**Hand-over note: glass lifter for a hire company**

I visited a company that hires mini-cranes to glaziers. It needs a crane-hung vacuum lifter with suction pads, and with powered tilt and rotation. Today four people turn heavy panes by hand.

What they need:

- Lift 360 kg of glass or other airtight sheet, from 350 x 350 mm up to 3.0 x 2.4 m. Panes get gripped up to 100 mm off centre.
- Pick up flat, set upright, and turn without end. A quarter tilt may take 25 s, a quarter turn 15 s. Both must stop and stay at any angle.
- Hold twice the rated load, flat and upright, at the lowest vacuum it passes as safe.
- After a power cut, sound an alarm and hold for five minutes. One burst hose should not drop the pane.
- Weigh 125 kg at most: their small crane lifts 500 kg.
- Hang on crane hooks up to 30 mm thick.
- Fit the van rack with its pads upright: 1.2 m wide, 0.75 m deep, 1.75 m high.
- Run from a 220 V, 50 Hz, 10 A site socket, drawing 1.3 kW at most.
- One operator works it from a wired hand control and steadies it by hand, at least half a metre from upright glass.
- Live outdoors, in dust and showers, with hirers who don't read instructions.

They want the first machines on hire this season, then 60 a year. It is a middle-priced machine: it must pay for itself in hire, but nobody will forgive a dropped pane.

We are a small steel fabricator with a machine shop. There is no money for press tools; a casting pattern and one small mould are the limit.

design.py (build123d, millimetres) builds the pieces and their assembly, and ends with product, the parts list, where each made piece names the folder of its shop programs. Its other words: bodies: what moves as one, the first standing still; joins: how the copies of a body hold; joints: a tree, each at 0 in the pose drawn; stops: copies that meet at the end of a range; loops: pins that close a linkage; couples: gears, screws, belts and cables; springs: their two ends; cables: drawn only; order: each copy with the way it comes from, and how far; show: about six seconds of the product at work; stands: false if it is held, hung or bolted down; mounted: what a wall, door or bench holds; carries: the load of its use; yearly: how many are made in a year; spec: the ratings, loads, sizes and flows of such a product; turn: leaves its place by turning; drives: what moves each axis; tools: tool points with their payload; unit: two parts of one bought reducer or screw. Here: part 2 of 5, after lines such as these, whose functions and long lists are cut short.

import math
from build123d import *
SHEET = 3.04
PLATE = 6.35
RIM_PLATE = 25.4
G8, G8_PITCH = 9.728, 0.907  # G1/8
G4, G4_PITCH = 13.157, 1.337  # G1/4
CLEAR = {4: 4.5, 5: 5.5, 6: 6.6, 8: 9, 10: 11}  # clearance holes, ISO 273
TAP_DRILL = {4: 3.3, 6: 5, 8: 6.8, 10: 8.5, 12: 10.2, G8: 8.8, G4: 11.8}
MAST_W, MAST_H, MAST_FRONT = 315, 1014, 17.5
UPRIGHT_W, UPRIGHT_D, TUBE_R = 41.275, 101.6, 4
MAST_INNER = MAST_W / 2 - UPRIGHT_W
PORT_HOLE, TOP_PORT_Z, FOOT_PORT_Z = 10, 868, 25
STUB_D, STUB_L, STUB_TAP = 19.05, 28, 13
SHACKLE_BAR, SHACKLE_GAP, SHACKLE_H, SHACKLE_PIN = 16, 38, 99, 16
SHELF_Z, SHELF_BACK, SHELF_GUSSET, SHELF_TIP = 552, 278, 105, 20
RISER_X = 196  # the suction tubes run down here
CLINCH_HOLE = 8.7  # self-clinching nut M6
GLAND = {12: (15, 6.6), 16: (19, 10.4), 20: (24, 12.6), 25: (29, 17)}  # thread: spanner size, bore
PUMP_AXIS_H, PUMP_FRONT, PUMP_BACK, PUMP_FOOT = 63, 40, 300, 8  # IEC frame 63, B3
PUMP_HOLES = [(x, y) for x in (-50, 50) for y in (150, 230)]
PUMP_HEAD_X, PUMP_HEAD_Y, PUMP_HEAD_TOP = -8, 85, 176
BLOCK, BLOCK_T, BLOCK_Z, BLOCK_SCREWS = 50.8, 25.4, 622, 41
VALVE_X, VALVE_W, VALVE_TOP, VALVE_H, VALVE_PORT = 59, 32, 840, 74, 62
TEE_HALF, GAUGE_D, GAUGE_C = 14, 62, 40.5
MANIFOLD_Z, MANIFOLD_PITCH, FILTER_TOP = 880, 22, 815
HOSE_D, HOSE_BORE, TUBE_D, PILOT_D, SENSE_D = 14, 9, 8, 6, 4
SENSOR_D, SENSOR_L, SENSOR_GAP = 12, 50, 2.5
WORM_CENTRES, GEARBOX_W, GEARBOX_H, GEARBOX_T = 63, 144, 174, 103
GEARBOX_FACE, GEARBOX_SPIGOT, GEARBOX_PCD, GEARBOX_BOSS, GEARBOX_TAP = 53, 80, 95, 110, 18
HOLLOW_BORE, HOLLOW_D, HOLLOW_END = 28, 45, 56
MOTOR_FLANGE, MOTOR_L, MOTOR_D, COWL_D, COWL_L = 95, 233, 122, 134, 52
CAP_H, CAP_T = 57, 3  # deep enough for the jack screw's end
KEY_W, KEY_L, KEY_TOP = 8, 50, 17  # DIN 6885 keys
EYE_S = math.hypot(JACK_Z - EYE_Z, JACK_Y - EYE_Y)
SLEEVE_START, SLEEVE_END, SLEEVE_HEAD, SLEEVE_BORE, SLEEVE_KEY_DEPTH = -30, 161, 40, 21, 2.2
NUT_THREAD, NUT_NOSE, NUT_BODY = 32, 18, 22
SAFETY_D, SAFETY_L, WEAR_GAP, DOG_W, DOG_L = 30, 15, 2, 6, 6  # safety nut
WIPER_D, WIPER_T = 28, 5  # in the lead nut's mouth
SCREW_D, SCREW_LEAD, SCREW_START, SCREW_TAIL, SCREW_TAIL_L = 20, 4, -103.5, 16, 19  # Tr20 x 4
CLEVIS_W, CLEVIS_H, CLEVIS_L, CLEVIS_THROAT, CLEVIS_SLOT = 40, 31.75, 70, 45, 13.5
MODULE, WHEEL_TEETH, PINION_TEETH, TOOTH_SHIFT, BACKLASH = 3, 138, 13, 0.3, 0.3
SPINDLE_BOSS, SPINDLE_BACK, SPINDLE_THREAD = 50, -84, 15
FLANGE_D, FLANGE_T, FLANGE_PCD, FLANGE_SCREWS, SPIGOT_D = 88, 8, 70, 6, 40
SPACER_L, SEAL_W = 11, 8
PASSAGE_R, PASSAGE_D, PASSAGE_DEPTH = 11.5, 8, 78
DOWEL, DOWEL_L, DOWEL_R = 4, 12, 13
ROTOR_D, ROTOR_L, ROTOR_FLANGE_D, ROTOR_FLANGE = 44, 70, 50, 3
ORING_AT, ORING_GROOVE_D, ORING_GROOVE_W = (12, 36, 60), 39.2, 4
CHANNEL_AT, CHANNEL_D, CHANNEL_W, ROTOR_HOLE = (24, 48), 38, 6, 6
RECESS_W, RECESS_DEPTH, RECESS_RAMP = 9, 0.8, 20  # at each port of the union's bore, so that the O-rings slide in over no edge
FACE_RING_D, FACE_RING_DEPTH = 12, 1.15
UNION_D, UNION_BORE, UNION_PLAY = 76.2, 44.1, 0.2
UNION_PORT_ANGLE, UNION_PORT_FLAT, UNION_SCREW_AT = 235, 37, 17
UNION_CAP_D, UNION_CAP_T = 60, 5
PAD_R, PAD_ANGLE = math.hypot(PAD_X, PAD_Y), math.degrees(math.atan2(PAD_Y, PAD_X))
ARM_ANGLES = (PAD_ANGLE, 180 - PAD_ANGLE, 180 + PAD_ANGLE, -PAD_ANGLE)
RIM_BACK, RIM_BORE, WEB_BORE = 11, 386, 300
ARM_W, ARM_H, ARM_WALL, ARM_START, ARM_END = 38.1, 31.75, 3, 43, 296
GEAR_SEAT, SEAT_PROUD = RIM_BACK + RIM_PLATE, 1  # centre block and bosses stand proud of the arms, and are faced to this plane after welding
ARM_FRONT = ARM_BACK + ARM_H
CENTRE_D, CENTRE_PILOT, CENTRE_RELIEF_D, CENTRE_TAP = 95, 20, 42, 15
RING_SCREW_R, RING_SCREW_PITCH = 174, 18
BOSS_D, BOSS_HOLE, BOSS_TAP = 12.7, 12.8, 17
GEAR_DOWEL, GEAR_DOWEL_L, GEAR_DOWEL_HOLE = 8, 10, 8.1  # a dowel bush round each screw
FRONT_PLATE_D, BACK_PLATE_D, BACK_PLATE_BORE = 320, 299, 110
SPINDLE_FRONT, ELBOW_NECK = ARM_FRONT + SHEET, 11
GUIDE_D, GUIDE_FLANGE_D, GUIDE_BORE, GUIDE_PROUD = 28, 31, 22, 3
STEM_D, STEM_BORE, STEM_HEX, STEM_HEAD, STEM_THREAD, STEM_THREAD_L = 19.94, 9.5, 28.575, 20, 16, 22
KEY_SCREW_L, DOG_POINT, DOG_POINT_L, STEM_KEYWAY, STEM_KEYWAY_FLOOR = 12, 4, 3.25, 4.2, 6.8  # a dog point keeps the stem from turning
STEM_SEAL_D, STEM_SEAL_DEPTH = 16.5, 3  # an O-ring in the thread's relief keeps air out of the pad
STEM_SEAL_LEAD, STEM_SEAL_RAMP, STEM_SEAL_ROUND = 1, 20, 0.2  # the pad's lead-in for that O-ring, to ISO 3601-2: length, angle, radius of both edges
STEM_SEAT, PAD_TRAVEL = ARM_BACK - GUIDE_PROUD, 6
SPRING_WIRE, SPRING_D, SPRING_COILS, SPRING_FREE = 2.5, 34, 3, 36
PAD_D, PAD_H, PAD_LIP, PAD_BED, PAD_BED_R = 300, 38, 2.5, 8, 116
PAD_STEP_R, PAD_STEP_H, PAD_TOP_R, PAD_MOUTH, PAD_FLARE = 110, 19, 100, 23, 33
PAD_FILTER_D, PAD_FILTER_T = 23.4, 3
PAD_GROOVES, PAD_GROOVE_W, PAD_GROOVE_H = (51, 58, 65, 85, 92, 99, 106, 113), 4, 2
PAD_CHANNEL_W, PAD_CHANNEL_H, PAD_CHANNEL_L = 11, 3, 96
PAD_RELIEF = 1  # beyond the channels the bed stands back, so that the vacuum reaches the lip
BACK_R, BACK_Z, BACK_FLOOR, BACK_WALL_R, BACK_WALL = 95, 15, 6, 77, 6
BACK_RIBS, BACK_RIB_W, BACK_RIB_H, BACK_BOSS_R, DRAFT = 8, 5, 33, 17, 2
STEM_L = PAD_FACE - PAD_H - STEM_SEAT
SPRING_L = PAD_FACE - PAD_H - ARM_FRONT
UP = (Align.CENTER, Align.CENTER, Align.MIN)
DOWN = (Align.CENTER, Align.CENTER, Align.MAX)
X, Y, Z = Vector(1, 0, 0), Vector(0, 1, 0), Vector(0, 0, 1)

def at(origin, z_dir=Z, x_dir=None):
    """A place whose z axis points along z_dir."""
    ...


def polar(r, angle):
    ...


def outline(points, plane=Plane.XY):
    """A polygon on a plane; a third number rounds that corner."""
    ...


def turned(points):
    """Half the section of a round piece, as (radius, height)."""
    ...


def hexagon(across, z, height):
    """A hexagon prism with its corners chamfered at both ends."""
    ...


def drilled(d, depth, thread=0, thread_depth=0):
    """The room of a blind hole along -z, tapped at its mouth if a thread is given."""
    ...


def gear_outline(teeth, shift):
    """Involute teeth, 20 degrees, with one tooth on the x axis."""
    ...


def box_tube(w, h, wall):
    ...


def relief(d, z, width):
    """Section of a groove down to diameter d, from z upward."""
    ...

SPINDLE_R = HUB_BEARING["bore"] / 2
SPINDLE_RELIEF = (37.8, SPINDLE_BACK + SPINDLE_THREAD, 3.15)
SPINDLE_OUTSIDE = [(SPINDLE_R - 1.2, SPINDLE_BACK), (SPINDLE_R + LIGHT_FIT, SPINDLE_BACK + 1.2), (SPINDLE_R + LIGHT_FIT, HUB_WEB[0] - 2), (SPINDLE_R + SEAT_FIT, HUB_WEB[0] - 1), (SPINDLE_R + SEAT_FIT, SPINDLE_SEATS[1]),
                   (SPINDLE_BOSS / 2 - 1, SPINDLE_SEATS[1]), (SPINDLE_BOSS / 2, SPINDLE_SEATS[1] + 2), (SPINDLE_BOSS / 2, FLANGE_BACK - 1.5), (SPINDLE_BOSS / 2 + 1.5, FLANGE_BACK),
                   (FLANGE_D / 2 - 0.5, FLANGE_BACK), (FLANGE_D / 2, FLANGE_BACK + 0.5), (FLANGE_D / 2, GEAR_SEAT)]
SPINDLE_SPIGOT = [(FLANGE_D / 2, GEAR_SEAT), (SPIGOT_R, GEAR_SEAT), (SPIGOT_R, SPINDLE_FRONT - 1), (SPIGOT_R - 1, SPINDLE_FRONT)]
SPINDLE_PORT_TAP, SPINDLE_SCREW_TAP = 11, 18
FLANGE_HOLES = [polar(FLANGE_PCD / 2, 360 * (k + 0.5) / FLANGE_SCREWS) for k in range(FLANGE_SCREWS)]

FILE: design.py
def make_spindle():
    """Screwed to the finished head, so that no weld comes near its seats."""
    with BuildPart() as spindle:
        revolve(turned([(0, SPINDLE_BACK), *SPINDLE_OUTSIDE, *SPINDLE_SPIGOT[1:], (0, SPINDLE_FRONT)]), Axis.Z)
        with Locations(*FLANGE_HOLES):
            Hole(CLEAR[8] / 2)
        with Locations((FLANGE_PCD / 2, 0)):
            Hole((DOWEL + 0.1) / 2)
        revolve(relief(*SPINDLE_RELIEF), Axis.Z, mode=Mode.SUBTRACT)
        with Locations(*[(0, side * PASSAGE_R, SPINDLE_FRONT) for side in (-1, 1)]):  # one passage for each circuit
            add(drilled(TAP_DRILL[G8], PASSAGE_DEPTH + 3, G8, SPINDLE_PORT_TAP), mode=Mode.SUBTRACT)
        with Locations(at((0, 0, SPINDLE_BACK), -Z)):
            with GridLocations(0, 2 * PASSAGE_R, 1, 2):
                Hole(PASSAGE_D / 2, PASSAGE_DEPTH)
            with GridLocations(2 * DOWEL_R, 0, 2, 1):
                add(drilled(DOWEL, DOWEL_L / 2 + 1), mode=Mode.SUBTRACT)
            add(drilled(TAP_DRILL[6], SPINDLE_SCREW_TAP + 3, 6, SPINDLE_SCREW_TAP), mode=Mode.SUBTRACT)
    return spindle.part


SPACER_OUTSIDE = [(SPINDLE_BOSS / 2, 0), (SPINDLE_BOSS / 2, SPACER_L - 1), (SPINDLE_BOSS / 2 - 0.5, SPACER_L)]
SPACER_INSIDE = [(SPINDLE_R + 0.55, SPACER_L), (SPINDLE_R + 0.05, SPACER_L - 0.5), (SPINDLE_R + 0.05, 0)]


def make_seal_sleeve():
    with BuildPart() as sleeve:
        revolve(turned(SPACER_OUTSIDE + SPACER_INSIDE), Axis.Z)
    return sleeve.part


ROTOR_OUTSIDE = [(ROTOR_FLANGE_D / 2, 0), (ROTOR_FLANGE_D / 2, ROTOR_FLANGE), (ROTOR_D / 2, ROTOR_FLANGE), (ROTOR_D / 2, ROTOR_L - 2), (ROTOR_D / 2 - 1, ROTOR_L)]
ROTOR_GROOVES = [(ORING_GROOVE_D, z - ORING_GROOVE_W / 2, ORING_GROOVE_W) for z in ORING_AT] + [(CHANNEL_D, z - CHANNEL_W / 2, CHANNEL_W) for z in CHANNEL_AT]


def make_union_rotor():
    with BuildPart() as rotor:
        revolve(turned([(CLEAR[6] / 2, 0), *ROTOR_OUTSIDE, (CLEAR[6] / 2, ROTOR_L)]), Axis.Z)
        for groove in ROTOR_GROOVES:
            revolve(relief(*groove), Axis.Z, mode=Mode.SUBTRACT)
        for side, z in zip((-1, 1), CHANNEL_AT):
            with Locations(at((0, side * PASSAGE_R, 0), -Z)):
                add(drilled(ROTOR_HOLE, z + 3), mode=Mode.SUBTRACT)
                Hole(FACE_RING_D / 2, FACE_RING_DEPTH)
            with Locations(at((0, side * CHANNEL_D / 2, z), side * Y)):
                Hole(ROTOR_HOLE / 2 - 0.5, CHANNEL_D / 2 - PASSAGE_R)
        with Locations(at((0, 0, 0), -Z)), GridLocations(2 * DOWEL_R, 0, 2, 1):
            add(drilled(DOWEL + 0.1, DOWEL_L / 2 + 2), mode=Mode.SUBTRACT)
    return rotor.part


UNION_FRONT, UNION_BACK = ROTOR_FLANGE + UNION_PLAY, ROTOR_L - UNION_PLAY
UNION_OUTSIDE = [(UNION_D / 2 - 1, UNION_FRONT), (UNION_D / 2, UNION_FRONT + 1), (UNION_D / 2, UNION_BACK - 1), (UNION_D / 2 - 1, UNION_BACK)]
UNION_INSIDE = [(UNION_BORE / 2, UNION_BACK), (UNION_BORE / 2, UNION_FRONT + 2), (UNION_BORE / 2 + 0.8, UNION_FRONT)]
RAMP_END = RECESS_W / 2 + RECESS_DEPTH / math.tan(math.radians(RECESS_RAMP))
UNION_RECESSES = [[(UNION_BORE / 2, z - RAMP_END), (UNION_BORE / 2 + RECESS_DEPTH, z - RECESS_W / 2), (UNION_BORE / 2 + RECESS_DEPTH, z + RECESS_W / 2), (UNION_BORE / 2, z + RAMP_END)] for z in CHANNEL_AT]
UNION_SCREW_ANGLE, UNION_TAP, UNION_SPOT = 270 - UNION_PORT_ANGLE, 10, 20


def make_union_body():
    """Its two ports look along +x."""
    with BuildPart() as body:
        revolve(turned(UNION_OUTSIDE + UNION_INSIDE), Axis.Z)
        for recess in UNION_RECESSES:
            revolve(turned(recess), Axis.Z, mode=Mode.SUBTRACT)
        for z in CHANNEL_AT:
            with Locations(at((UNION_PORT_FLAT, 0, z), X)):
                Cylinder(UNION_SPOT / 2, 5, align=UP, mode=Mode.SUBTRACT)
                add(drilled(TAP_DRILL[G4], UNION_TAP + 2, G4, UNION_TAP), mode=Mode.SUBTRACT)  # G1/4
                Hole(ROTOR_HOLE / 2, UNION_D / 3)
        with Locations(Rot(0, 0, -UNION_SCREW_ANGLE) * at((UNION_PORT_FLAT, 0, UNION_SCREW_AT), X)):
            Cylinder(UNION_SPOT / 2 - 3, 5, align=UP, mode=Mode.SUBTRACT)
            add(drilled(TAP_DRILL[8], UNION_TAP + 2, 8, UNION_TAP), mode=Mode.SUBTRACT)
    return body.part


UNION_CAP_OUTSIDE = [(UNION_CAP_D / 2, 0), (UNION_CAP_D / 2, UNION_CAP_T - 1), (UNION_CAP_D / 2 - 1, UNION_CAP_T)]


def make_union_cap():
    with BuildPart() as cap:
        revolve(turned([(CLEAR[6] / 2, 0), *UNION_CAP_OUTSIDE, (CLEAR[6] / 2, UNION_CAP_T)]), Axis.Z)
    return cap.part


# Head


CENTRE_FLANGE_AT = [at((x, y, GEAR_SEAT), -Z) for x, y in FLANGE_HOLES]
CENTRE_DOWEL_AT = at((FLANGE_PCD / 2, 0, GEAR_SEAT), -Z)


def make_centre_block():
    """Each arm butts square on a flat, with room for the torch all round. The spindle's seat is cut after welding."""
    with BuildPart() as block:
        with BuildSketch(Plane.XY.offset(GEAR_SEAT)):
            Circle(CENTRE_D / 2)
            with Locations(*[Rot(0, 0, a) * Pos(ARM_START, 0) for a in ARM_ANGLES]):
                Rectangle(10, CENTRE_D / 2, align=(Align.MIN, Align.CENTER), mode=Mode.SUBTRACT)
        extrude(amount=ARM_FRONT - GEAR_SEAT)
        with Locations((0, 0, ARM_FRONT)):
            CounterBoreHole(SPIGOT_D / 2, CENTRE_RELIEF_D / 2, ARM_FRONT - GEAR_SEAT - CENTRE_PILOT)
        chamfer(block.edges().filter_by(GeomType.CIRCLE).group_by(Axis.Z)[0].sort_by(SortBy.RADIUS)[0], 1)
        with Locations(*CENTRE_FLANGE_AT):
            add(drilled(TAP_DRILL[8], CENTRE_TAP + 4, 8, CENTRE_TAP), mode=Mode.SUBTRACT)
        with Locations(CENTRE_DOWEL_AT):
            add(drilled(DOWEL, DOWEL_L / 2 + 1), mode=Mode.SUBTRACT)
    return block.part


def make_front_plate():
    with BuildPart() as plate:
        Cylinder(FRONT_PLATE_D / 2, SHEET, align=UP)
        Hole(SPIGOT_D / 2 + 0.5)
    return plate.part


def make_back_plate():
    with BuildPart() as plate:
        Cylinder(BACK_PLATE_D / 2, SHEET, align=UP)
        Hole(BACK_PLATE_BORE / 2)
    return plate.part


ARM_KEY_AT = at((ARM_W / 2, 0, PAD_R), X)


def make_arm():
    """z is the distance from the spindle, y lies along the pad's stem, and the key screw enters from +x."""
    with BuildPart() as arm:
        extrude(Pos(0, 0, ARM_START) * box_tube(ARM_W, ARM_H, ARM_WALL), ARM_END - ARM_START)
        with Locations(at((0, 0, PAD_R), Y)):
            Hole(GUIDE_D / 2)
        with Locations(at((0, -ARM_H / 2, RING_SCREW_R), -Y)), GridLocations(RING_SCREW_PITCH, 0, 2, 1):
            Hole(BOSS_HOLE / 2)
        with Locations(ARM_KEY_AT):
            Hole(6 / 2, 2 * ARM_WALL)
    return arm.part


BOSS_L = ARM_FRONT - GEAR_SEAT


def make_screw_boss():
    """Welded through both walls of an arm; then faced, and bored for its dowel bush, in the set-up that cuts the spindle's seat."""
    with BuildPart() as boss:
        Cylinder(BOSS_D / 2, BOSS_L, align=DOWN)
        add(drilled(TAP_DRILL[6], BOSS_TAP + 3, 6, BOSS_TAP), mode=Mode.SUBTRACT)
        Hole(GEAR_DOWEL / 2, GEAR_DOWEL_L / 2)
    return boss.part


def make_arm_cap():
    with BuildPart() as cap:
        with BuildSketch():
            RectangleRounded(ARM_W, ARM_H, TUBE_R)
        extrude(amount=SHEET)
    return cap.part


STEM_GUIDE_L = STEM_L - PAD_TRAVEL  # its nose stops the pad's boss
GUIDE_OUTSIDE = [(GUIDE_FLANGE_D / 2, 0), (GUIDE_FLANGE_D / 2, GUIDE_PROUD), (GUIDE_D / 2 - 0.02, GUIDE_PROUD), (GUIDE_D / 2 - 0.02, STEM_GUIDE_L - 0.5), (GUIDE_D / 2 - 0.5, STEM_GUIDE_L)]
GUIDE_INSIDE = [(GUIDE_BORE / 2 + 0.3, STEM_GUIDE_L), (GUIDE_BORE / 2, STEM_GUIDE_L - 0.3), (GUIDE_BORE / 2, 0.3), (GUIDE_BORE / 2 + 0.3, 0)]
KEY_Z = GUIDE_PROUD + ARM_H / 2
GUIDE_KEY_AT = at((GUIDE_D / 2, 0, KEY_Z), X)


def make_stem_guide():
    """Welded behind the arm only, so that the spring sits flat. It takes a PTFE-lined bush at each end."""
    with BuildPart() as guide:
        revolve(turned(GUIDE_OUTSIDE + GUIDE_INSIDE), Axis.Z)
        with Locations(GUIDE_KEY_AT):
            Hole(6 / 2, GUIDE_D / 2)
    return guide.part


def make_gear_rim():
    """Of plate that is sold tempered to 30 HRC: its flanks bear 1200 MPa, and see 950 at the drive's rated torque."""
    with BuildPart() as rim:
        extrude(gear_outline(WHEEL_TEETH, -TOOTH_SHIFT), RIM_PLATE, dir=Z)
        Hole(RIM_BORE / 2)
    return rim.part


RING_SCREWS = [Rot(0, 0, a) * Pos(RING_SCREW_R, side * RING_SCREW_PITCH / 2) for a in ARM_ANGLES for side in (-1, 1)]


def make_gear_web():
    with BuildPart() as web:
        Cylinder(RIM_BORE / 2 - 0.1, PLATE, align=UP)
        Hole(WEB_BORE / 2)
        with Locations(*RING_SCREWS):
            Hole(GEAR_DOWEL_HOLE / 2)
    return web.part


STEM_END = STEM_L + STEM_THREAD_L
STEM_OUTSIDE = [(STEM_D / 2, 0), (STEM_D / 2, STEM_L - 0.3), (STEM_D / 2 - 0.3, STEM_L), (STEM_THREAD / 2, STEM_L), (STEM_THREAD / 2, STEM_END - 1), (STEM_THREAD / 2 - 1, STEM_END)]
STEM_RELIEF = (14, STEM_L, 2.65)
STEM_DEPTH, STEM_PORT_DEPTH, STEM_PORT_TAP = STEM_END + STEM_HEAD / 2 + 1, STEM_HEX / 2 + 1, 11
KEYWAY_Z, KEYWAY_L = KEY_Z + PAD_TRAVEL / 2, PAD_TRAVEL + 2


def make_pad_stem():
    """Hollow; the ball valve screws into the flat that looks along +x."""
    with BuildPart() as stem:
        with BuildSketch():
            RegularPolygon(STEM_HEX / 2, 6, major_radius=False, rotation=30)
        extrude(amount=-STEM_HEAD)
        revolve(turned([(0, 0), *STEM_OUTSIDE, (0, STEM_END)]), Axis.Z)
        revolve(relief(*STEM_RELIEF), Axis.Z, mode=Mode.SUBTRACT)
        with Locations((0, 0, STEM_END)):
            add(drilled(STEM_BORE, STEM_DEPTH), mode=Mode.SUBTRACT)
        with Locations(at((STEM_HEX / 2, 0, -STEM_HEAD / 2), X)):
            add(drilled(TAP_DRILL[G4], STEM_PORT_DEPTH, G4, STEM_PORT_TAP), mode=Mode.SUBTRACT)  # G1/4
        with BuildSketch(Plane((STEM_KEYWAY_FLOOR, 0, KEYWAY_Z), Z, X)):
            SlotCenterToCenter(KEYWAY_L, STEM_KEYWAY)
        extrude(amount=STEM_D / 2, mode=Mode.SUBTRACT)
    return stem.part


def make_pad_spring():
    with BuildPart() as spring:
        Cylinder(SPRING_D / 2, SPRING_L, align=UP)
        Hole(SPRING_D / 2 - SPRING_WIRE)
    return spring.part


BACK_TOP, LEAN = BACK_Z + BACK_FLOOR, math.tan(math.radians(DRAFT))
BACK_RIM = [(BACK_R, BACK_Z), (BACK_R - BACK_FLOOR * LEAN, BACK_TOP, 1), (BACK_WALL_R + (PAD_H - BACK_TOP) * LEAN, BACK_TOP, 3), (BACK_WALL_R, PAD_H - 1)]
BACK_MOUTH_R = STEM_SEAL_D / 2 + STEM_SEAL_LEAD * math.tan(math.radians(STEM_SEAL_RAMP))
BACK_LEAD_IN = [(BACK_MOUTH_R, PAD_H, STEM_SEAL_ROUND), (STEM_SEAL_D / 2, PAD_H - STEM_SEAL_LEAD, STEM_SEAL_ROUND)]


def pad_back_casting():
    """Floor, ring wall, boss and ribs, with draft."""
    rise = (PAD_H - BACK_TOP) * LEAN
    with BuildPart() as casting:
        revolve(turned([(0, BACK_Z), *BACK_RIM, (BACK_WALL_R - BACK_WALL, PAD_H - 1), (BACK_WALL_R - BACK_WALL - rise, BACK_TOP, 3), (BACK_BOSS_R + rise, BACK_TOP, 3), (BACK_BOSS_R, PAD_H), (0, PAD_H)]), Axis.Z)
        root = BACK_RIB_W / 2 + (BACK_RIB_H - BACK_TOP) * LEAN
        half = [(root + 3.5, BACK_Z + 1), (root + 3.5, BACK_TOP), (root, BACK_TOP, 3), (BACK_RIB_W / 2, BACK_RIB_H, 1.5)]
        for k in range(BACK_RIBS):
            section = Plane((0, 0, 0), (*polar(1, 360 * k / BACK_RIBS + 90), 0), (*polar(1, 360 * k / BACK_RIBS), 0))
            extrude(outline(half + [(-p[0], *p[1:]) for p in half[::-1]], section.offset(BACK_BOSS_R - 2)), BACK_WALL_R - BACK_BOSS_R - 1, dir=section.z_dir)
    return casting.part


def make_pad_back():
    with BuildPart() as back:
        add(pad_back_casting())
        with Locations((0, 0, PAD_H)):
            Hole(STEM_THREAD / 2)  # M16 x 1.5
        floor = PAD_H - STEM_SEAL_DEPTH
        revolve(turned([(0, PAD_H + 1), (STEM_D / 2, PAD_H + 1), (STEM_D / 2, PAD_H), *BACK_LEAD_IN, (STEM_SEAL_D / 2, floor), (0, floor)]), Axis.Z, mode=Mode.SUBTRACT)  # the O-ring's seat
    return back.part


def make_pad_rubber():
    """The lip lies on z = 0; the sheet bears on the grooved bed."""
    with BuildPart() as rubber:
        last = max(r for r in PAD_GROOVES if r < PAD_CHANNEL_L)
        revolve(turned([(PAD_MOUTH / 2, PAD_BED + PAD_GROOVE_H), (PAD_FLARE / 2, PAD_BED), (last - 1, PAD_BED), (last + 1, PAD_BED + PAD_RELIEF), (PAD_BED_R, PAD_BED + PAD_RELIEF), (PAD_D / 2 - 2, 0), (PAD_D / 2, 0), (PAD_D / 2, PAD_LIP, 1), (PAD_STEP_R, PAD_STEP_H, 3), (PAD_TOP_R, PAD_H, 3), (BACK_WALL_R, PAD_H), *BACK_RIM[::-1], (PAD_MOUTH / 2, BACK_Z)]), Axis.Z)
        with BuildSketch(Plane.XZ), Locations(*[(r, PAD_BED + PAD_RELIEF * (r > last)) for r in PAD_GROOVES]):
            Trapezoid(PAD_GROOVE_W, PAD_GROOVE_H, 50, align=(Align.CENTER, Align.MIN))
        revolve(axis=Axis.Z, mode=Mode.SUBTRACT)
        with BuildSketch(Plane.XY.offset(PAD_BED)), PolarLocations(PAD_CHANNEL_L / 2, 3):
            Rectangle(PAD_CHANNEL_L, PAD_CHANNEL_W)
        extrude(amount=PAD_CHANNEL_H, taper=35, mode=Mode.SUBTRACT)
    return rubber.part


# Bought parts: fasteners


def shank(d, length):
    return turned([(0, 0), (d / 2, 0), (d / 2, 0.1 * d - length), (0.4 * d, -length), (0, -length)])


def key_socket(across, top, depth):
    with BuildPart() as socket:
        with BuildSketch(Plane.XY.offset(top)):
            RegularPolygon(across / 2, 6, major_radius=False)
        extrude(amount=-depth)
    return socket.part


HEX_KEY, NUT_SIZE = {4: 3, 6: 5, 8: 6, 10: 8}, {4: (7, 3.2), 5: (8, 4.7), 6: (10, 5.2), 8: (13, 6.8), 12: (18, 10.8)}


def make_cap_screw(d, length):
    head = {4: 7, 6: 10, 8: 13, 10: 16}[d] / 2
    with BuildPart() as screw:
        revolve(shank(d, length), Axis.Z)
        revolve(turned([(0, 0), (head, 0), (head, 0.9 * d), (head - 0.08 * d, d), (0, d)]), Axis.Z)
        add(key_socket(HEX_KEY[d], d, 0.55 * d), mode=Mode.SUBTRACT)
    return screw.part


def make_button_screw(d, length):
    head, high = {4: (3.8, 2.2), 6: (5.25, 3.3)}[d]
    with BuildPart() as screw:
        revolve(shank(d, length), Axis.Z)
        revolve(turned([(0, 0), (head, 0), (head, 0.65 * high, 0.5 * high), (0.45 * head, high), (0, high)]), Axis.Z)
        add(key_socket(2 * d / 3, high, 0.6 * high), mode=Mode.SUBTRACT)
    return screw.part


def make_countersunk_screw(d, length):
    with BuildPart() as screw:
        revolve(shank(d, length), Axis.Z)
        Cone(d / 2, 1.12 * d, 0.62 * d, align=DOWN)
        add(key_socket(5 * d / 8, 0, 0.44 * d), mode=Mode.SUBTRACT)
    return screw.part


def make_hex_screw(d, length):
    with BuildPart() as screw:
        revolve(shank(d, length), Axis.Z)
        add(hexagon(NUT_SIZE[d][0], 0, 0.66 * d))
    return screw.part


def make_set_screw(d, length):
    with BuildPart() as screw:
        revolve(shank(d, length), Axis.Z)
        add(key_socket(d / 2, 0, 0.4 * length), mode=Mode.SUBTRACT)
    return screw.part


def make_key_screw():
    with BuildPart() as screw:
        revolve(shank(6, KEY_SCREW_L - DOG_POINT_L), Axis.Z)
        Cylinder(DOG_POINT / 2, KEY_SCREW_L, align=DOWN)
        add(key_socket(3, 0, 3.5), mode=Mode.SUBTRACT)
    return screw.part


GREASE_NIPPLE_D = 6  # thread, major diameter
GREASE_NIPPLE_DEEP = 5.5  # length of the thread
GREASE_NIPPLE_AF = 7  # hexagon, across flats
GREASE_NIPPLE_BODY = 3  # height of the hexagon
GREASE_NIPPLE_ANGLE = 0  # the head's lean from the thread's axis
GREASE_NIPPLE_Z = 3  # height at which the head's axis leaves the thread's
GREASE_NIPPLE_OUT = 0  # along the head's axis to its foot
GREASE_NIPPLE_HEAD = 6.5  # diameter of the head's bead, which the coupler grips


def make_grease_nipple_nipple():
    lean = math.radians(GREASE_NIPPLE_ANGLE)
    along = (math.sin(lean), 0, math.cos(lean))
    with BuildPart() as nipple:
        Cylinder(GREASE_NIPPLE_D / 2, GREASE_NIPPLE_DEEP, align=(Align.CENTER, Align.CENTER, Align.MAX))
        chamfer(nipple.edges().group_by(Axis.Z)[0], 0.6)
        with BuildSketch():
            RegularPolygon(GREASE_NIPPLE_AF / 2, 6, major_radius=False, rotation=30)  # a flat faces +x
        extrude(amount=GREASE_NIPPLE_BODY)
        with BuildSketch(Plane(origin=(0, 0, GREASE_NIPPLE_Z), x_dir=(along[2], 0, -along[0]), z_dir=(0, -1, 0))):  # half the head
            f = GREASE_NIPPLE_OUT
            Polygon((0, 0), (3, 0), (3, f), (2.45, f + 1.4), (2.45, f + 2.8), (GREASE_NIPPLE_HEAD / 2, f + 3.8), (GREASE_NIPPLE_HEAD / 2, f + 4.9), (1.6, f + 7.5), (0, f + 7.5), align=None)
        revolve(axis=Axis((0, 0, GREASE_NIPPLE_Z), along))
        with Locations(Plane(origin=(0, 0, GREASE_NIPPLE_Z), x_dir=(along[2], 0, -along[0]), z_dir=along).offset(GREASE_NIPPLE_OUT + 7.5)):
            Cylinder(1, 1, mode=Mode.SUBTRACT)
            with Locations((0, 0, -0.9)):
                Sphere(0.9)  # the ball that closes it
        with Locations((0, 0, -GREASE_NIPPLE_DEEP)):
            Cylinder(1.25, GREASE_NIPPLE_DEEP + GREASE_NIPPLE_Z, align=(Align.CENTER, Align.CENTER, Align.MIN), mode=Mode.SUBTRACT)
    return nipple.part


def make_cable_tie(first, second):
    """Drawn tight round two leads that lie side by side along z, the first at the origin and the second toward +x."""
    apart = (first + second) / 2
    with BuildPart() as tie:
        for gap, mode in ((1.1, Mode.ADD), (-0.1, Mode.SUBTRACT)):
            with BuildSketch():
                lean = math.degrees(math.acos((first - second) / (2 * apart)))
                near, far = polar(first / 2 + gap, lean), polar(second / 2 + gap, lean)
                Circle(first / 2 + gap)
                with Locations((apart, 0)):
                    Circle(second / 2 + gap)
                Polygon((near[0], -near[1]), (apart + far[0], -far[1]), (apart + far[0], far[1]), near, align=None)
            extrude(amount=1.8, both=True, mode=mode)
        with Locations((-first / 2 - 2.6, 0)):
            Box(4.6, 6.4, 6.2)
    return tie.part


def make_nut(d, across=None, high=None, collar=0):
    across, high = (across, high) if across else NUT_SIZE[d]
    with BuildPart() as nut:
        add(hexagon(across, 0, high))
        if collar:
            Cone(0.47 * across + 0.2, 0.4 * across, high + collar, align=UP)
        Hole(d / 2)
    return nut.part


def make_ring(bore, od, high):
    with BuildPart() as ring:
        Cylinder(od / 2, high, align=UP)
        Hole(bore / 2)
    return ring.part


def make_dowel(d, length):
    with BuildPart() as dowel:
        Cylinder(d / 2, length, align=UP)
        chamfer(dowel.edges().filter_by(GeomType.CIRCLE), 0.1 * d)
    return dowel.part


def make_clinch_nut():
    with BuildPart() as nut:
        Cylinder(11 / 2, 4, align=UP)
        Cylinder(CLINCH_HOLE / 2, 0.9, align=DOWN)
        Hole(6 / 2)
    return nut.part


STUD_FLANGE, LUG_REACH = 0.8, 15


def make_stud():
    with BuildPart() as stud:
        Cylinder(5 / 2, 10, align=UP)
        chamfer(stud.edges().sort_by(Axis.Z)[-1], 0.6)
    return stud.part


def make_weld_stud():
    with BuildPart() as stud:
        add(make_stud())
        Cylinder(9 / 2, STUD_FLANGE, align=UP)
    return stud.part


def make_earth_lug():
    """A ring terminal; its barrel looks along +x."""
    with BuildPart() as lug:
        with BuildSketch():
            Circle(5)
            Rectangle(LUG_REACH - 6, 4, align=(Align.MIN, Align.CENTER))
            Circle(5.3 / 2, mode=Mode.SUBTRACT)
        extrude(amount=STUD_FLANGE)
        with Locations(at((LUG_REACH, 0, 2.2), X)):
            Cylinder(2.2, 8, align=DOWN)
            Hole(1.5, 7)
    return lug.part


def make_o_ring(bore, cord):
    with BuildPart() as ring:
        Torus((bore + cord) / 2, cord / 2)
    return ring.part


def make_key(high):
    with BuildPart() as key:
        with BuildSketch(Plane((0, 0, 0), Z, Y)):
            SlotOverall(KEY_L - 0.1, KEY_W)
        extrude(amount=high)
    return key.part


def make_shoulder_screw():
    with BuildPart() as screw:
        revolve(turned([(0, 11), (11, 11), (12, 10), (12, 0), (7.98, 0), (7.98, -40), (6, -40), (6, -57), (5, -58), (0, -58)]), Axis.Z)
        add(key_socket(8, 11, 6), mode=Mode.SUBTRACT)
    return screw.part


# Bought parts: bearings and seals


def make_bearing_cup(b):
    slope = math.tan(math.radians(b["angle"]))
    with BuildPart() as ring:
        Cylinder(b["od"] / 2, b["cup"], align=UP)
        fillet(ring.edges().filter_by(GeomType.CIRCLE).sort_by(Axis.Z)[0], 1)
        Cone(0.04 - b["apex"] * slope, 0.04 + (b["cup"] - b["apex"]) * slope, b["cup"], align=UP, mode=Mode.SUBTRACT)
    return ring.part


def make_bearing_cone(b):
    half, t, roller = math.radians(b["angle"] - b["lean"]), b["t"], b["roller"]
    slope, long, low, high = math.tan(math.radians(b["lean"]) - half), 0.68 * t, 0.13 * t, 0.81 * t
    r_low, r_high = (low - b["apex"]) * slope + 0.05, (high - b["apex"]) * slope + 0.05
    with BuildPart() as ring:
        with Locations(*[Rot(0, 0, 360 * k / b["n"]) * Pos(0, 0, b["apex"]) * Rot(0, b["lean"], 0) * Pos(0, 0, b["s"]) for k in range(b["n"])]):
            Cone((b["s"] - long / 2) * math.tan(half), (b["s"] + long / 2) * math.tan(half), long)
        revolve(turned([(b["bore"] / 2, 0), (r_low + 0.12 * roller, 0), (r_low + 0.12 * roller, low), (r_low + 0.3, low), (r_high + 0.3, high), (r_high + 0.35 * roller, high), (r_high + 0.35 * roller, t), (b["bore"] / 2, t, 1)]), Axis.Z)
    return ring.part


def make_shaft_seal(bore, od, wide):
    r, out = bore / 2, od / 2
    with BuildPart() as seal:
        revolve(turned([(out, 0), (out, wide), (r + 1.5, wide), (r, 2), (r + 1, 0.5), (r + 2.5, 1), (r + 3, wide - 2), (out - 2, wide - 2), (out - 2, 0)]), Axis.Z)
    return seal.part


def make_lock_nut(d, od, high):
    with BuildPart() as nut:
        revolve(turned([(d / 2, 0), (od / 2 - 4, 0), (od / 2, 2), (od / 2, high), (d / 2, high)]), Axis.Z)
        with PolarLocations(od / 2, 4):
            Box(5, 6, high, align=UP, mode=Mode.SUBTRACT)
    return nut.part


# Bought parts: shackle


def make_shackle_bow():
    leg = (SHACKLE_GAP + SHACKLE_BAR) / 2
    crown = SHACKLE_H - SHACKLE_BAR / 2 - leg
    with BuildPart() as bow:
        with BuildLine(Plane.XZ) as path:
            Line((-leg, 0), (-leg, crown))
            RadiusArc((-leg, crown), (leg, crown), leg)
            Line((leg, crown), (leg, 0))
        with BuildSketch(), Locations((-leg, 0)):
            Circle(SHACKLE_BAR / 2)
        sweep(path=path.line)
        for side in (-1, 1):
            eye = Plane((side * leg, 0, 0), Z, Y)
            revolve(outline([(0, -9), (17, -9, 5), (17, 9, 5), (0, 9)], eye), Axis.X)
        with Locations(at((0, 0, 0), X)):
            Hole(SHACKLE_PIN / 2)
    return bow.part


SHACKLE_HALF = (SHACKLE_GAP + SHACKLE_BAR) / 2 + 9


def make_shackle_pin():
    with BuildPart() as pin:
        revolve(turned([(0, -SHACKLE_HALF - 6), (11, -SHACKLE_HALF - 6, 2), (11, -SHACKLE_HALF), (SHACKLE_PIN / 2, -SHACKLE_HALF), (SHACKLE_PIN / 2, SHACKLE_HALF, 1), (0, SHACKLE_HALF)]), Axis.Z)
        with BuildSketch(Plane.YZ), Locations((0, -SHACKLE_HALF - 17)):
            Circle(14)
            Circle(3.5, mode=Mode.SUBTRACT)
        extrude(amount=4, both=True)
    return pin.part


# Bought parts: worm gearmotors

GEARBOX_TAPS = [polar(GEARBOX_PCD / 2, 45 * k) for k in range(8)]
MOTOR_END = MOTOR_FLANGE + MOTOR_L
TERMINAL_BOX = (150, 262, 80, 108)  # from, to, width, top


def make_gearbox_case():
    """The hollow shaft lies along z, the worm along x."""
    half, far = GEARBOX_W / 2, GEARBOX_H - GEARBOX_W / 2
    with BuildPart() as case:
        extrude(outline([(-half, -half, 5), (half, -half, 5), (half, far, 5), (-half, far, 5)]), GEARBOX_T / 2, both=True)
        with Locations((0, far, 0), (0, -half, 0)), Locations(*[(0, 0, z) for z in range(-30, 31, 12)]):  # cooling fins
            Box(GEARBOX_W - 44, 14, 7, mode=Mode.SUBTRACT)
        with Locations(*[(x * (half - 9), y, 0) for x in (-1, 1) for y in (far - 9, 9 - half)]):  # between the mounting feet
            Box(18, 18, GEARBOX_T - 36, mode=Mode.SUBTRACT)
        with Locations(*[(-half, -10, z) for z in range(-30, 31, 12)]):
            Box(14, 76, 7, mode=Mode.SUBTRACT)
        for face in (at((0, far, 0), Y), at((0, -half, 0), -Y)):
            with Locations(face):
                with GridLocations(0, 48, 1, 2):  # cross rib
                    Box(12, 22, 8, align=DOWN)
                with Locations((28, 0)):  # oil plug
                    Cylinder(12, 8, align=DOWN)
                    add(key_socket(6, 0, 4), mode=Mode.SUBTRACT)
                with GridLocations(GEARBOX_W - 44, GEARBOX_T - 18, 2, 2):  # foot holes
                    Hole(8.5 / 2, 12)
        Cylinder(GEARBOX_BOSS / 2, 2 * GEARBOX_FACE)
        Cylinder(GEARBOX_SPIGOT / 2 - 0.02, 2 * GEARBOX_FACE + 4)
        with Locations(at((half, WORM_CENTRES, 0), X)):
            Cylinder(33, MOTOR_FLANGE - half, align=UP)
        with Locations(at((MOTOR_FLANGE, WORM_CENTRES, 0), X)):
            Cylinder(105 / 2, 9, align=DOWN)  # IEC 71 B14
            Hole(10.05, MOTOR_FLANGE + half - 6)
        with BuildSketch(Plane((MOTOR_FLANGE - 9, WORM_CENTRES, 0), Y, X)), PolarLocations(85 / 2, 4, 45):  # flange bolts
            RegularPolygon(10 / 2, 6, major_radius=False)
        extrude(amount=-4)
        with Locations(at((0, WORM_CENTRES, 0), X)):
            Cylinder(20, 90, mode=Mode.SUBTRACT)
        Cylinder(56, 56, mode=Mode.SUBTRACT)
        Hole(HOLLOW_D / 2 + 0.05)
        for side in (-1, 1):
            with Locations(*[at((x, y, side * GEARBOX_FACE), side * Z) for x, y in GEARBOX_TAPS]):
                Hole(8 / 2, GEARBOX_TAP)
    return case.part


def make_worm_wheel():
    with BuildPart() as wheel:
        Cylinder(HOLLOW_D / 2, 2 * HOLLOW_END)
        Cylinder(30, 55.8)
        Cylinder(50, 26)
        Hole(HOLLOW_BORE / 2)
        Box(KEY_W + 0.02, KEY_TOP + 0.3, 2 * HOLLOW_END, align=(Align.CENTER, Align.MIN, Align.CENTER), mode=Mode.SUBTRACT)
    return wheel.part


def make_gearbox_cap():
    with BuildPart() as cap:
        revolve(turned([(GEARBOX_SPIGOT / 2 + 0.2, 0), (60, 0), (60, CAP_T, 1), (37.5, CAP_T), (37.5, 6, 1), (24, 6), (17, CAP_H, 3), (0, CAP_H), (0, CAP_H - 2), (15, CAP_H - 2), (22.5, 4), (35.5, 4), (35.5, 2.2), (GEARBOX_SPIGOT / 2 + 0.2, 2.2)]), Axis.Z)
        with GridLocations(GEARBOX_PCD, 0, 2, 1):
            Hole(CLEAR[8] / 2)
    return cap.part


LID_H, MOTOR_GLAND_AT = 34, at((TERMINAL_BOX[3] - 20, 0, TERMINAL_BOX[0]), -Z)

def make_motor_stator(capacitor):
    """z runs along the shaft from the gearbox's middle, the terminal box stands on +x."""
    r, cowl, start = MOTOR_D / 2, COWL_D / 2, MOTOR_END - COWL_L
    first, last, wide, top = TERMINAL_BOX
    middle, bevel = (first + last) / 2, 16
    with BuildPart() as motor:
        shield = [(52, MOTOR_FLANGE), (52, MOTOR_FLANGE + 5), (51, MOTOR_FLANGE + 5), (51, MOTOR_FLANGE + 6), (53, MOTOR_FLANGE + 6), (53, MOTOR_FLANGE + 14), (r + 1, MOTOR_FLANGE + 16, 3), (r + 1, MOTOR_FLANGE + 26)]
        revolve(turned([(0, MOTOR_FLANGE), *shield, (r, MOTOR_FLANGE + 26), (r, start), (cowl + 1, start), (cowl + 1, start + 14), (cowl, start + 15), (cowl - 2, MOTOR_END, 9), (0, MOTOR_END)]), Axis.Z)
        with Locations((0, 0, start)), PolarLocations(r, 24):  # cooling air leaves between these ribs
            Box(9, 7, 14, align=DOWN)
        with Locations((0, 0, MOTOR_FLANGE + 11)), PolarLocations(r - 4, 4, 45):  # through bolts
            Cylinder(3.5, 8, align=UP)
        with Locations(*[at((*polar(cowl + 1, a), start + 7), (*polar(1, a), 0), Z) for a in range(45, 360, 90)]):  # cowl screws
            Cylinder(3.5, 4)
            add(key_socket(2.5, 2, 1.5), mode=Mode.SUBTRACT)
        with Locations(*[Rot(0, 0, 180 + a) * Pos(r, 0, z) for a in range(-60, 61, 12) for z in (MOTOR_FLANGE + 42, start - 26)]):  # vents
            Box(6, 3, 16, mode=Mode.SUBTRACT)
        section = [(45, -wide / 2), (top - 4, -wide / 2, 2), (top, bevel - wide / 2), (top, wide / 2 - bevel), (top - 4, wide / 2, 2), (45, wide / 2)]
        extrude(outline(section, Plane.XY.offset(first)), last - first, dir=Z)
        with Locations((top - LID_H, 0, middle)):  # rim of the lid
            Box(3, wide + 3, last - first + 3)
        with Locations((top, 0, middle)):  # pad for the rating plate
            Box(1, 34, 34)
        with Locations(*[at((top - 5, side * (wide / 2 - 6), middle + side * (last - first - 12) / 2), X) for side in (-1, 1)]):  # lid screws
            Cylinder(3.5, 5, align=UP, mode=Mode.SUBTRACT)
            add(key_socket(2.5, 0, 2), mode=Mode.SUBTRACT)
        with Locations(MOTOR_GLAND_AT):
            Hole(16 / 2, 11)
        if capacitor:
            with Locations((44, -56, first + 52)):
                Cylinder(16, 66)
                Cylinder(17.5, 14)
        revolve(turned([(0, MOTOR_FLANGE), (10.05, MOTOR_FLANGE), (10.05, 118), (50, 118), (50, 140), (32, 140), (32, 236), (50, 236), (50, 258), (10.05, 258), (10.05, start + 4), (cowl - 4, start + 4), (cowl - 6, MOTOR_END - 4), (0, MOTOR_END - 4)]), Axis.Z, mode=Mode.SUBTRACT)
        with Locations((0, 0, MOTOR_END)):
            for ring, count in ((16, 8), (30, 14), (44, 20)):
                with PolarLocations(ring, count):
                    Box(10, 8, 10, mode=Mode.SUBTRACT)
    return motor.part


def make_motor_rotor():
    """Worm, shaft, rotor and fan."""
    fan = MOTOR_END - COWL_L + 12
    with BuildPart() as rotor:
        revolve(turned([(0, -65.9), (10, -65.9), (10, -30), (12.5, -27), (12.5, 27), (10, 30), (10, 140), (31.5, 140), (31.5, 236), (10, 236), (10, fan), (54, fan), (54, fan + 2), (14, fan + 4), (14, fan + 26), (0, fan + 26)]), Axis.Z)
        with Locations((0, 0, fan + 1)), PolarLocations(33, 7):
            Box(42, 2, 24, align=UP)
    return rotor.part


SCREW_END = EYE_S - CLEVIS_L


def make_lead_screw():
    r, root = SCREW_D / 2, SCREW_D / 2 - 2.25
    crests = [(radius, SCREW_START + 1 + SCREW_LEAD * k + step) for k in range(int((SCREW_END - SCREW_START - 5) / SCREW_LEAD)) for radius, step in ((root, 0), (r, 0.6), (r, 2.1), (root, 2.7))]
    with BuildPart() as screw:
        revolve(turned([(0, SCREW_START), (root - 1, SCREW_START), *crests, (root, SCREW_END - 4), (r, SCREW_END - 3), (r, SCREW_END), (SCREW_TAIL / 2, SCREW_END), (SCREW_TAIL / 2, SCREW_END + SCREW_TAIL_L - 1), (SCREW_TAIL / 2 - 1, SCREW_END + SCREW_TAIL_L), (0, SCREW_END + SCREW_TAIL_L)]), Axis.Z)
        revolve(turned([(root - 1, SCREW_START), (r + 1, SCREW_START), (r + 1, SCREW_START + 7)]), Axis.Z, mode=Mode.SUBTRACT)  # lead-in
    return screw.part


def make_lead_nut():
    with BuildPart() as nut:
        revolve(turned([(SCREW_D / 2 + 0.03, -NUT_NOSE), (NUT_THREAD / 2 - 1, -NUT_NOSE), (NUT_THREAD / 2, 1 - NUT_NOSE), (NUT_THREAD / 2, 0), (SLEEVE_HEAD / 2, 0), (SLEEVE_HEAD / 2, NUT_BODY - 1), (SLEEVE_HEAD / 2 - 1, NUT_BODY), (WIPER_D / 2, NUT_BODY), (WIPER_D / 2, NUT_BODY - WIPER_T), (SCREW_D / 2 + 0.03, NUT_BODY - WIPER_T)]), Axis.Z)
        with Locations((0, 0, NUT_BODY)), GridLocations(46, 0, 2, 1):  # spanner flats
            Box(10, SLEEVE_HEAD, 12, align=DOWN, mode=Mode.SUBTRACT)
        with Locations((0, 0, -NUT_NOSE)):  # for the safety nut's dogs
            Box(NUT_THREAD, DOG_W + 0.2, DOG_L + 0.5, align=UP, mode=Mode.SUBTRACT)
    return nut.part


def make_safety_nut():
    """Two dogs turn it with the lead nut. It runs unloaded, and takes the screw's pull if the lead nut's thread wears through.
    The screw is long enough to keep it full of thread from upright to flat."""
    with BuildPart() as nut:
        Cylinder(SAFETY_D / 2, SAFETY_L + DOG_L, align=UP)
        chamfer(nut.edges().sort_by(Axis.Z)[0], 1)
        with Locations((0, 0, SAFETY_L)), GridLocations(0, SAFETY_D + DOG_W, 1, 2):
            Box(SAFETY_D, SAFETY_D, DOG_L, align=UP, mode=Mode.SUBTRACT)
        Hole(SCREW_D / 2 + 0.03)
    return nut.part


def make_limit_sensor():
    with BuildPart() as sensor:
        Cylinder(SENSOR_D / 2, SENSOR_L, align=UP)
        chamfer(sensor.edges().filter_by(GeomType.CIRCLE), 0.6)
    return sensor.part


# Bought parts: pump and fittings

PUMP_PORT_Z, PUMP_HEAD_R, PUMP_EXHAUST = 160, 62, (-38, 98)
PUMP_BOX = (108, 150, 235)  # terminal box: reach, from, to


def make_pump():
    """It stands on z = 0, with y as in the product."""
    axis, cowl = PUMP_AXIS_H, PUMP_BACK - 56
    with BuildPart() as pump:
        with Locations(at((0, 130, axis), Y)):
            Cylinder(52, cowl - 130, align=UP)
            with PolarLocations(54, 20, 9):
                Box(10, 3, cowl - 130, align=UP)
        revolve(outline([(0, cowl), (62, cowl), (62, PUMP_BACK, 14), (0, PUMP_BACK)], Plane.XY.offset(axis)), Axis((0, 0, axis), Y))
        with BuildSketch(Plane((0, PUMP_BACK, axis), X, Y)):  # fan grille
            with GridLocations(11, 0, 8, 1):
                Rectangle(6, 100)
            Circle(47, mode=Mode.INTERSECT)
            Circle(17, mode=Mode.SUBTRACT)
            Rectangle(100, 6, mode=Mode.SUBTRACT)
        extrude(amount=-6, mode=Mode.SUBTRACT)
        extrude(outline([(-52, 8, 26), (52, 8, 26), (52, 132, 16), (-52, 132, 16)], Plane.XZ.offset(-PUMP_FRONT - 4)), 126 - PUMP_FRONT, dir=Y)  # crankcase
        with BuildSketch(Plane.XZ.offset(-PUMP_FRONT)), Locations((0, BLOCK_Z - SHELF_Z + 2)):  # its cover
            RectangleRounded(84, 104, 8)
        extrude(amount=-4)
        with Locations(at((0, PUMP_FRONT, BLOCK_Z - SHELF_Z + 2), -Y)):
            with GridLocations(70, 90, 2, 2):
                Cylinder(4, 4)
                add(key_socket(3, 2, 2), mode=Mode.SUBTRACT)
            with Locations((0, -57)), GridLocations(48, 0, 2, 1):
                Box(10, 10, 14, align=DOWN)
        with Locations((0, 90, 3)), GridLocations(10, 0, 6, 1):  # ribs under the crankcase
            Box(3, 76, 12, align=UP)
        with Locations((PUMP_HEAD_X, PUMP_HEAD_Y, 125)):
            Cylinder(44, 24, align=UP)
        with Locations((PUMP_HEAD_X, PUMP_HEAD_Y, 140)):  # diaphragm head
            Cylinder(PUMP_HEAD_R + 3, 9, align=UP)
            Cylinder(PUMP_HEAD_R - 8, PUMP_HEAD_TOP - 140, align=UP)
            with Locations((0, 0, 12)):
                Cylinder(PUMP_HEAD_R - 2, 17, align=UP)
            with Locations((-PUMP_HEAD_R / 2, 0, PUMP_PORT_Z - 140)):
                Box(PUMP_HEAD_R, 20, 20)
            with PolarLocations(PUMP_HEAD_R - 3, 4, 45):  # head bolts
                Cylinder(7, 27, align=UP)
                Cylinder(4.25, 32, align=UP)
                add(key_socket(4, 32, 3), mode=Mode.SUBTRACT)
        with Locations((0, 190, 0)):
            Box(124, 104, PUMP_FOOT, align=UP)
            Box(64, 104, 24, align=UP)
        with Locations((PUMP_BOX[0] / 2 + 20, sum(PUMP_BOX[1:]) / 2, axis + 18)):
            Box(PUMP_BOX[0] - 40, PUMP_BOX[2] - PUMP_BOX[1] - 28, 76)
        with Locations((PUMP_BOX[0] - 20, sum(PUMP_BOX[1:]) / 2, axis + 18)):  # rim of the lid
            Box(5, PUMP_BOX[2] - PUMP_BOX[1] - 24, 80)
        with Locations(at((0, PUMP_BACK, axis), Y)):  # boss of the grille
            Cylinder(15, 2)
        with Locations(*[(x, y, PUMP_FOOT) for x, y in PUMP_HOLES]):
            Cylinder(10, 22, align=UP, mode=Mode.SUBTRACT)
            Hole(7 / 2, PUMP_FOOT)
        with Locations(at((0, PUMP_FRONT, BLOCK_Z - SHELF_Z), -Y)), GridLocations(BLOCK_SCREWS, BLOCK_SCREWS, 2, 2):
            Hole(4 / 2, 14)
        with Locations(at((PUMP_HEAD_X - PUMP_HEAD_R, PUMP_HEAD_Y, PUMP_PORT_Z), -X), (*PUMP_EXHAUST, PUMP_HEAD_TOP)):
            Hole(G8 / 2, 10)
    return pump.part


# Brass fittings: body size, and for each port its direction, kind, size and reach from the middle
BARB_L, MALE_L = 18, {G8: 6, G4: 8}
PIPE_SHORT, PIPE_MID, PIPE_LONG = 40, 52, 66
FITTINGS = {
    "Gauge tee": (18, [(Z, "female", G4, TEE_HALF), (-Z, "female", G4, TEE_HALF), (X, "male", G4, MAST_INNER - STUB_L - VALVE_X), (Y, "female", G8, 12)]),
    "Tube elbow": (12, [(-Z, "male", G8, 9), (X, "nut", PILOT_D, 20)]),
    "Sense elbow": (12, [(-Z, "male", G8, 9), (X, "nut", SENSE_D, 20)]),
    "Valve tee": (14, [(-Z, "male", G8, ELBOW_NECK), (X, "barb", HOSE_BORE, 8), (-X, "nut", SENSE_D, 20)]),
    "Suction elbow": (13, [(-Z, "male", G8, 12), (X, "nut", TUBE_D, 20)]),
    "Exhaust elbow": (14, [(-Z, "male", G8, 25), (X, "female", G8, 20)]),
    "Hose elbow": (14, [(-Z, "male", G8, ELBOW_NECK), (X, "barb", HOSE_BORE, 8)]),
    "Foot elbow": (17, [(-Z, "male", G4, RISER_X - MAST_W / 2 - STUB_L), (X, "female", G4, 16)]),
    "Street elbow": (14, [(-Z, "male", G8, 10), (X, "female", G8, 11)]),
    "Hose tail": (0, [(-Z, "male", G4, 3), (Z, "barb", HOSE_BORE, 3)]),
    "Hose tee": (15, [(-Z, "male", G4, 10), (Z, "barb", HOSE_BORE, 9), (X, "barb", HOSE_BORE, 9)]),
    "Short pipe": (13, [(-Z, "male", G8, PIPE_SHORT), (X, "nut", TUBE_D, 19)]),
    "Middle pipe": (13, [(-Z, "male", G8, PIPE_MID), (X, "nut", TUBE_D, 19)]),
    "Long pipe": (13, [(-Z, "male", G8, PIPE_LONG), (X, "nut", TUBE_D, 19)]),
}


def make_fitting(name):
    size, ports = FITTINGS[name]
    with BuildPart() as fitting:
        if size:
            Box(size, size, size)
            chamfer(fitting.edges(), 0.12 * size)
        else:
            add(hexagon(17, -3, 6))
        for way, kind, d, reach in ports:
            with Locations(at((0, 0, 0), way)):
                if kind == "male":
                    Cylinder(d / 2 + 0.6, reach, align=UP)
                    Cylinder(d / 2, reach + MALE_L[d], align=UP)
                elif kind == "female":
                    Cylinder(d / 2 + 1.8, reach, align=UP)
                elif kind == "nut":
                    Cylinder(d / 2 + 1.2, reach, align=UP)
                    add(hexagon(d + 5, reach - 10, 10))
                else:
                    Cylinder(d / 2, reach + BARB_L, align=UP)
                    with Locations(*[(0, 0, reach + k * BARB_L / 4) for k in (1, 2, 3)]):
                        Cone(d / 2 + 0.5, d / 2 + 0.05, BARB_L / 4, align=UP)
        for way, kind, d, reach in ports:
            with Locations(at(way * -2, way)):
                Cylinder(min(2.6, d / 2 - 0.4), reach + BARB_L + 4, align=UP, mode=Mode.SUBTRACT)
            if kind in ("female", "nut"):
                with Locations(at(way * reach, way)):
                    Hole(d / 2, MALE_L.get(d, 7) + 1)
    return fitting.part


def make_blanking_plug():
    with BuildPart() as plug:
        Cylinder(TUBE_D / 2, 8, align=DOWN)
        Cylinder(5, 3, align=UP)
    return plug.part


def make_hose_clip():
    """A worm-drive clip, drawn in one with the end of the hose that it squeezes."""
    with BuildPart() as clip:
        Cylinder(HOSE_D / 2, BARB_L - 1, align=UP)
        with Locations((0, 0, 7)):
            Cylinder(HOSE_D / 2 + 0.7, 8)
        with Locations(at((0, HOSE_D / 2 + 2.5, 7), X)):
            Cylinder(3, 12)
            add(hexagon(6.5, 6, 3))
        Hole(HOSE_BORE / 2 + 0.5)
    return clip.part


def make_filter_clip():
    with BuildPart() as clip:
        Cylinder(FILTER_NECK_R + 0.6, 6)
        with Locations(at((0, FILTER_NECK_R + 2.5, 0), X)):
            Cylinder(2.5, 10)
            add(hexagon(6, 5, 3))
        Hole(FILTER_NECK_R)
    return clip.part


def make_pad_filter():
    """Keeps grit and splinters out of hoses, union and valves; its 60 micron mesh is left undrawn."""
    with BuildPart() as screen:
        Cylinder(PAD_FILTER_D / 2, PAD_FILTER_T, align=UP)
        with Locations((0, 0), *[polar(4 * ring, 60 * k / ring) for ring in (1, 2) for k in range(6 * ring)]):
            Hole(1.5)
    return screen.part


CHECK_L = 108


def make_check_valve():
    with BuildPart() as valve:
        revolve(turned([(0, -8), (G4 / 2, -8), (G4 / 2, 0), (7.5, 0), (7.5, 34), (12, 36), (12, 62), (8, 64), (8, 84), (5.5, 86), (5.5, CHECK_L), (0, CHECK_L)]), Axis.Z)
        for across, z, high in ((17, 0, 8), (19, 20, 10), (22, 62, 9), (19, 74, 9), (13, CHECK_L - 13, 13)):
            add(hexagon(across, z, high))
        Hole(2.6)
        with Locations((0, 0, CHECK_L)):
            Hole(TUBE_D / 2 + 0.05, 10)
    return valve.part


def make_relief_valve():
    with BuildPart() as valve:
        revolve(turned([(0, -8), (TUBE_D / 2, -8), (TUBE_D / 2, 2), (7, 2), (7, 18), (11, 20), (11, 48), (7, 50), (7, 76), (0, 76)]), Axis.Z)
        for across, z, high in ((17, 6, 9), (26, 22, 28), (19, 49, 8), (13, 68, 10)):
            add(hexagon(across, z, high))
        Hole(2)
    return valve.part


def make_valve_body():
    """The 3/2 valve hangs from z = 0: reserve above, pads and release air at the sides."""
    with BuildPart() as body:
        Box(VALVE_W, VALVE_W - 6, VALVE_H, align=DOWN)
        fillet(body.edges().filter_by(Axis.Z), 2)
        with Locations((0, 0, -8)):
            Box(VALVE_W, VALVE_W, 42, align=DOWN, mode=Mode.SUBTRACT)
        Cylinder(6, VALVE_H, align=DOWN)
        add(hexagon(15, 0, TOP_PORT_Z - TEE_HALF - VALVE_TOP))
        Cylinder(G4 / 2, TOP_PORT_Z - TEE_HALF - VALVE_TOP + 8, align=UP)
        with Locations((0, 0, 30)):
            Hole(2.6, 30 + VALVE_PORT)
        for side in (-1, 1):
            with Locations(at((side * VALVE_W / 2, 0, -VALVE_PORT), side * X)):
                Hole(G8 / 2, 8)
                Hole(2.6, VALVE_W / 2)
    return body.part


def make_valve_coil():
    with BuildPart() as coil:
        with Locations((0, 0, -8)):
            Box(VALVE_W - 1, VALVE_W - 4, 42, align=DOWN)
        with Locations((0, 27, -16)):  # plug, EN 175301-803
            Box(28, 28, 30, align=DOWN)
        fillet(coil.edges().filter_by(Axis.Z), 0.4)
        with Locations((0, 29, -16)):
            add(hexagon(18, 0, 9))
            Cylinder(7, 16, align=UP)
        with Locations(at((0, 41, -31), Y)):
            Cylinder(3, 3)
        Hole(6)
    return coil.part


def make_gauge_stem():
    with BuildPart() as stem:
        Box(14, 14, GAUGE_C, align=UP)
        with Locations(at((0, 0, GAUGE_C), Y)):
            Hole(GAUGE_D / 2 - 1)
        Cylinder(G4 / 2, 8, align=DOWN)
        with Locations(at((0, 0, -8), -Z)):
            Hole(1.25, 12)
    return stem.part


GAUGE_FACE, GAUGE_BACK = Plane((0, 13, GAUGE_C), -X, Y), Plane((0, -8, GAUGE_C - 13), X, -Y)


def make_gauge_case():
    r = GAUGE_D / 2
    with BuildPart() as case:
        revolve(outline([(0, -9.5), (r - 1, -9.5, 2), (r - 1, 12), (r, 12), (r, 18, 0.9), (r - 2.5, 18), (r - 2.5, 13), (0, 13)], Plane.XY.offset(GAUGE_C)), Axis((0, 0, GAUGE_C), Y))
        with BuildSketch(GAUGE_BACK):
            RectangleRounded(26, 17, 3)
        extrude(amount=2, mode=Mode.SUBTRACT)
    return case.part


def make_gauge_screw():
    with BuildPart() as screw:
        Cylinder(3, 2, align=UP)
        with Locations((0, 0, 2)):
            Box(6, 0.8, 2, mode=Mode.SUBTRACT)
    return screw.part


def make_gauge_dial():
    with BuildPart() as dial:
        with BuildSketch(GAUGE_FACE):
            Circle(GAUGE_D / 2 - 2.6)
            with PolarLocations(GAUGE_D * 0.37, 11, -45, 270, endpoint=True):
                Rectangle(GAUGE_D * 0.08, 1, mode=Mode.SUBTRACT)
        extrude(amount=0.5)
    return dial.part


def make_gauge_pointer():
    with BuildPart() as pointer:
        with BuildSketch(GAUGE_FACE.offset(0.5)):
            Circle(3)
            with Locations(Rot(0, 0, 45)):
                Polygon((-1.5, -8), (1.5, -8), (0.3, 22), (-0.3, 22), align=None)
        extrude(amount=0.6)
    return pointer.part


MANIFOLD_DROP = 28
FILTER_NECKS, FILTER_NECK_R = (MANIFOLD_Z - MANIFOLD_DROP - FILTER_TOP, 2), 5.5


def make_manifold():
    with BuildPart() as manifold:
        with Locations(at((0, 0, 0), X)):
            Cylinder(7, 2 * MANIFOLD_PITCH)
            add(hexagon(19, -9, 18))
        with GridLocations(MANIFOLD_PITCH, 0, 3, 1):
            Cylinder(4.5, MANIFOLD_DROP, align=DOWN)
            add(hexagon(13, -MANIFOLD_DROP, 11))
        with GridLocations(2 * MANIFOLD_PITCH, 0, 2, 1):
            Box(15, 15, 17)
        with Locations(at((0, 0, -MANIFOLD_DROP), -Z)), GridLocations(MANIFOLD_PITCH, 0, 3, 1):
            Hole(2, MANIFOLD_DROP)
            Hole(PILOT_D / 2, 8)
        with Locations(at((0, 0, -MANIFOLD_DROP), -Z)):
            Hole(G8 / 2, 9)
        with Locations(at((0, 0, 0), X)):
            Cylinder(2.5, 2 * MANIFOLD_PITCH + 4, mode=Mode.SUBTRACT)
    return manifold.part


PILOT_X, PILOT_Z = VALVE_X - VALVE_W / 2 - 9, VALVE_TOP - VALVE_PORT + 20


def make_pilot_tube():
    """From a valve's elbow up to the manifold."""
    top, shift = MANIFOLD_Z - MANIFOLD_DROP - PILOT_Z, MANIFOLD_PITCH - PILOT_X
    with BuildPart() as tube:
        with BuildLine(Plane.XZ) as path:
            FilletPolyline((0, -8), (0, 8), (shift, top - 8), (shift, top + 8), radius=40)
        with BuildSketch(Plane.XY.offset(-8)):
            Circle(PILOT_D / 2)
            Circle(2, mode=Mode.SUBTRACT)
        sweep(path=path.line)
    return tube.part


def make_filter_bowl(neck):
    """A filter in a clear bowl; its G1/8 stud starts at z = neck."""
    stud = [(2, neck + MALE_L[G8]), (G8 / 2, neck + MALE_L[G8]), (G8 / 2, neck), (FILTER_NECK_R, neck), (FILTER_NECK_R, 0)]
    with BuildPart() as bowl:
        revolve(turned([*stud, (20, -2, 3), (20, -22), (22, -22), (22, -27), (20, -27), (18, -58, 4), (4, -60), (4, -66), (2, -66), (2, -57), (16.5, -55), (18, -5), (2, -4)]), Axis.Z)
    return bowl.part


def make_filter_element():
    with BuildPart() as element:
        with BuildSketch(Plane.XY.offset(-52)):
            Polygon(*[polar(15 if k % 2 else 11, 10 * k) for k in range(36)], align=None)
            Circle(5, mode=Mode.SUBTRACT)
        extrude(amount=47)
    return element.part


def make_ball_valve():
    """Along x, male end first; the handle is on +z."""
    with BuildPart() as body:
        with Locations(at((0, 0, 0), X)):
            with Locations((0, 0, 2.5)):
                Cylinder(9.5, 19)
            Cylinder(G4 / 2, 42)
            add(hexagon(17, -12, 5))
            add(hexagon(20, 10, 11))
            Hole(4)
        revolve(turned([(0, 5), (5, 5), (5, 17), (2.5, 17), (2.5, 10), (0, 10)]), Axis.Z)
        with Locations(at((21, 0, 0), X)):
            Hole(G4 / 2, 9)
    return body.part


def make_ball_valve_handle():
    with BuildPart() as handle:
        with BuildSketch(Plane.XY.offset(17.1)):
            Circle(6)
            with Locations((5, 0)):
                SlotOverall(28, 6)
        extrude(amount=10)
        fillet(handle.faces().sort_by(Axis.Z)[-1].edges(), 0.8)
        with Locations((0, 0, 10.1)):
            Cylinder(2.45, 8, align=UP)
    return handle.part


# Bought parts: electrics


def make_gland(thread):
    across, bore = GLAND[thread]
    high = 1.15 * across
    with BuildPart() as gland:
        add(hexagon(across, 0, 5))
        add(hexagon(across, 8, high - 13))
        revolve(turned([(0, -9), (thread / 2, -9), (thread / 2, 0), (0.42 * across, 0), (0.42 * across, 9), (0.47 * across, 9), (0.47 * across, high, 0.1 * across), (0, high)]), Axis.Z)
        Hole(bore / 2)
    return gland.part


ELBOW_OUT, ELBOW_DROP = 11, 26
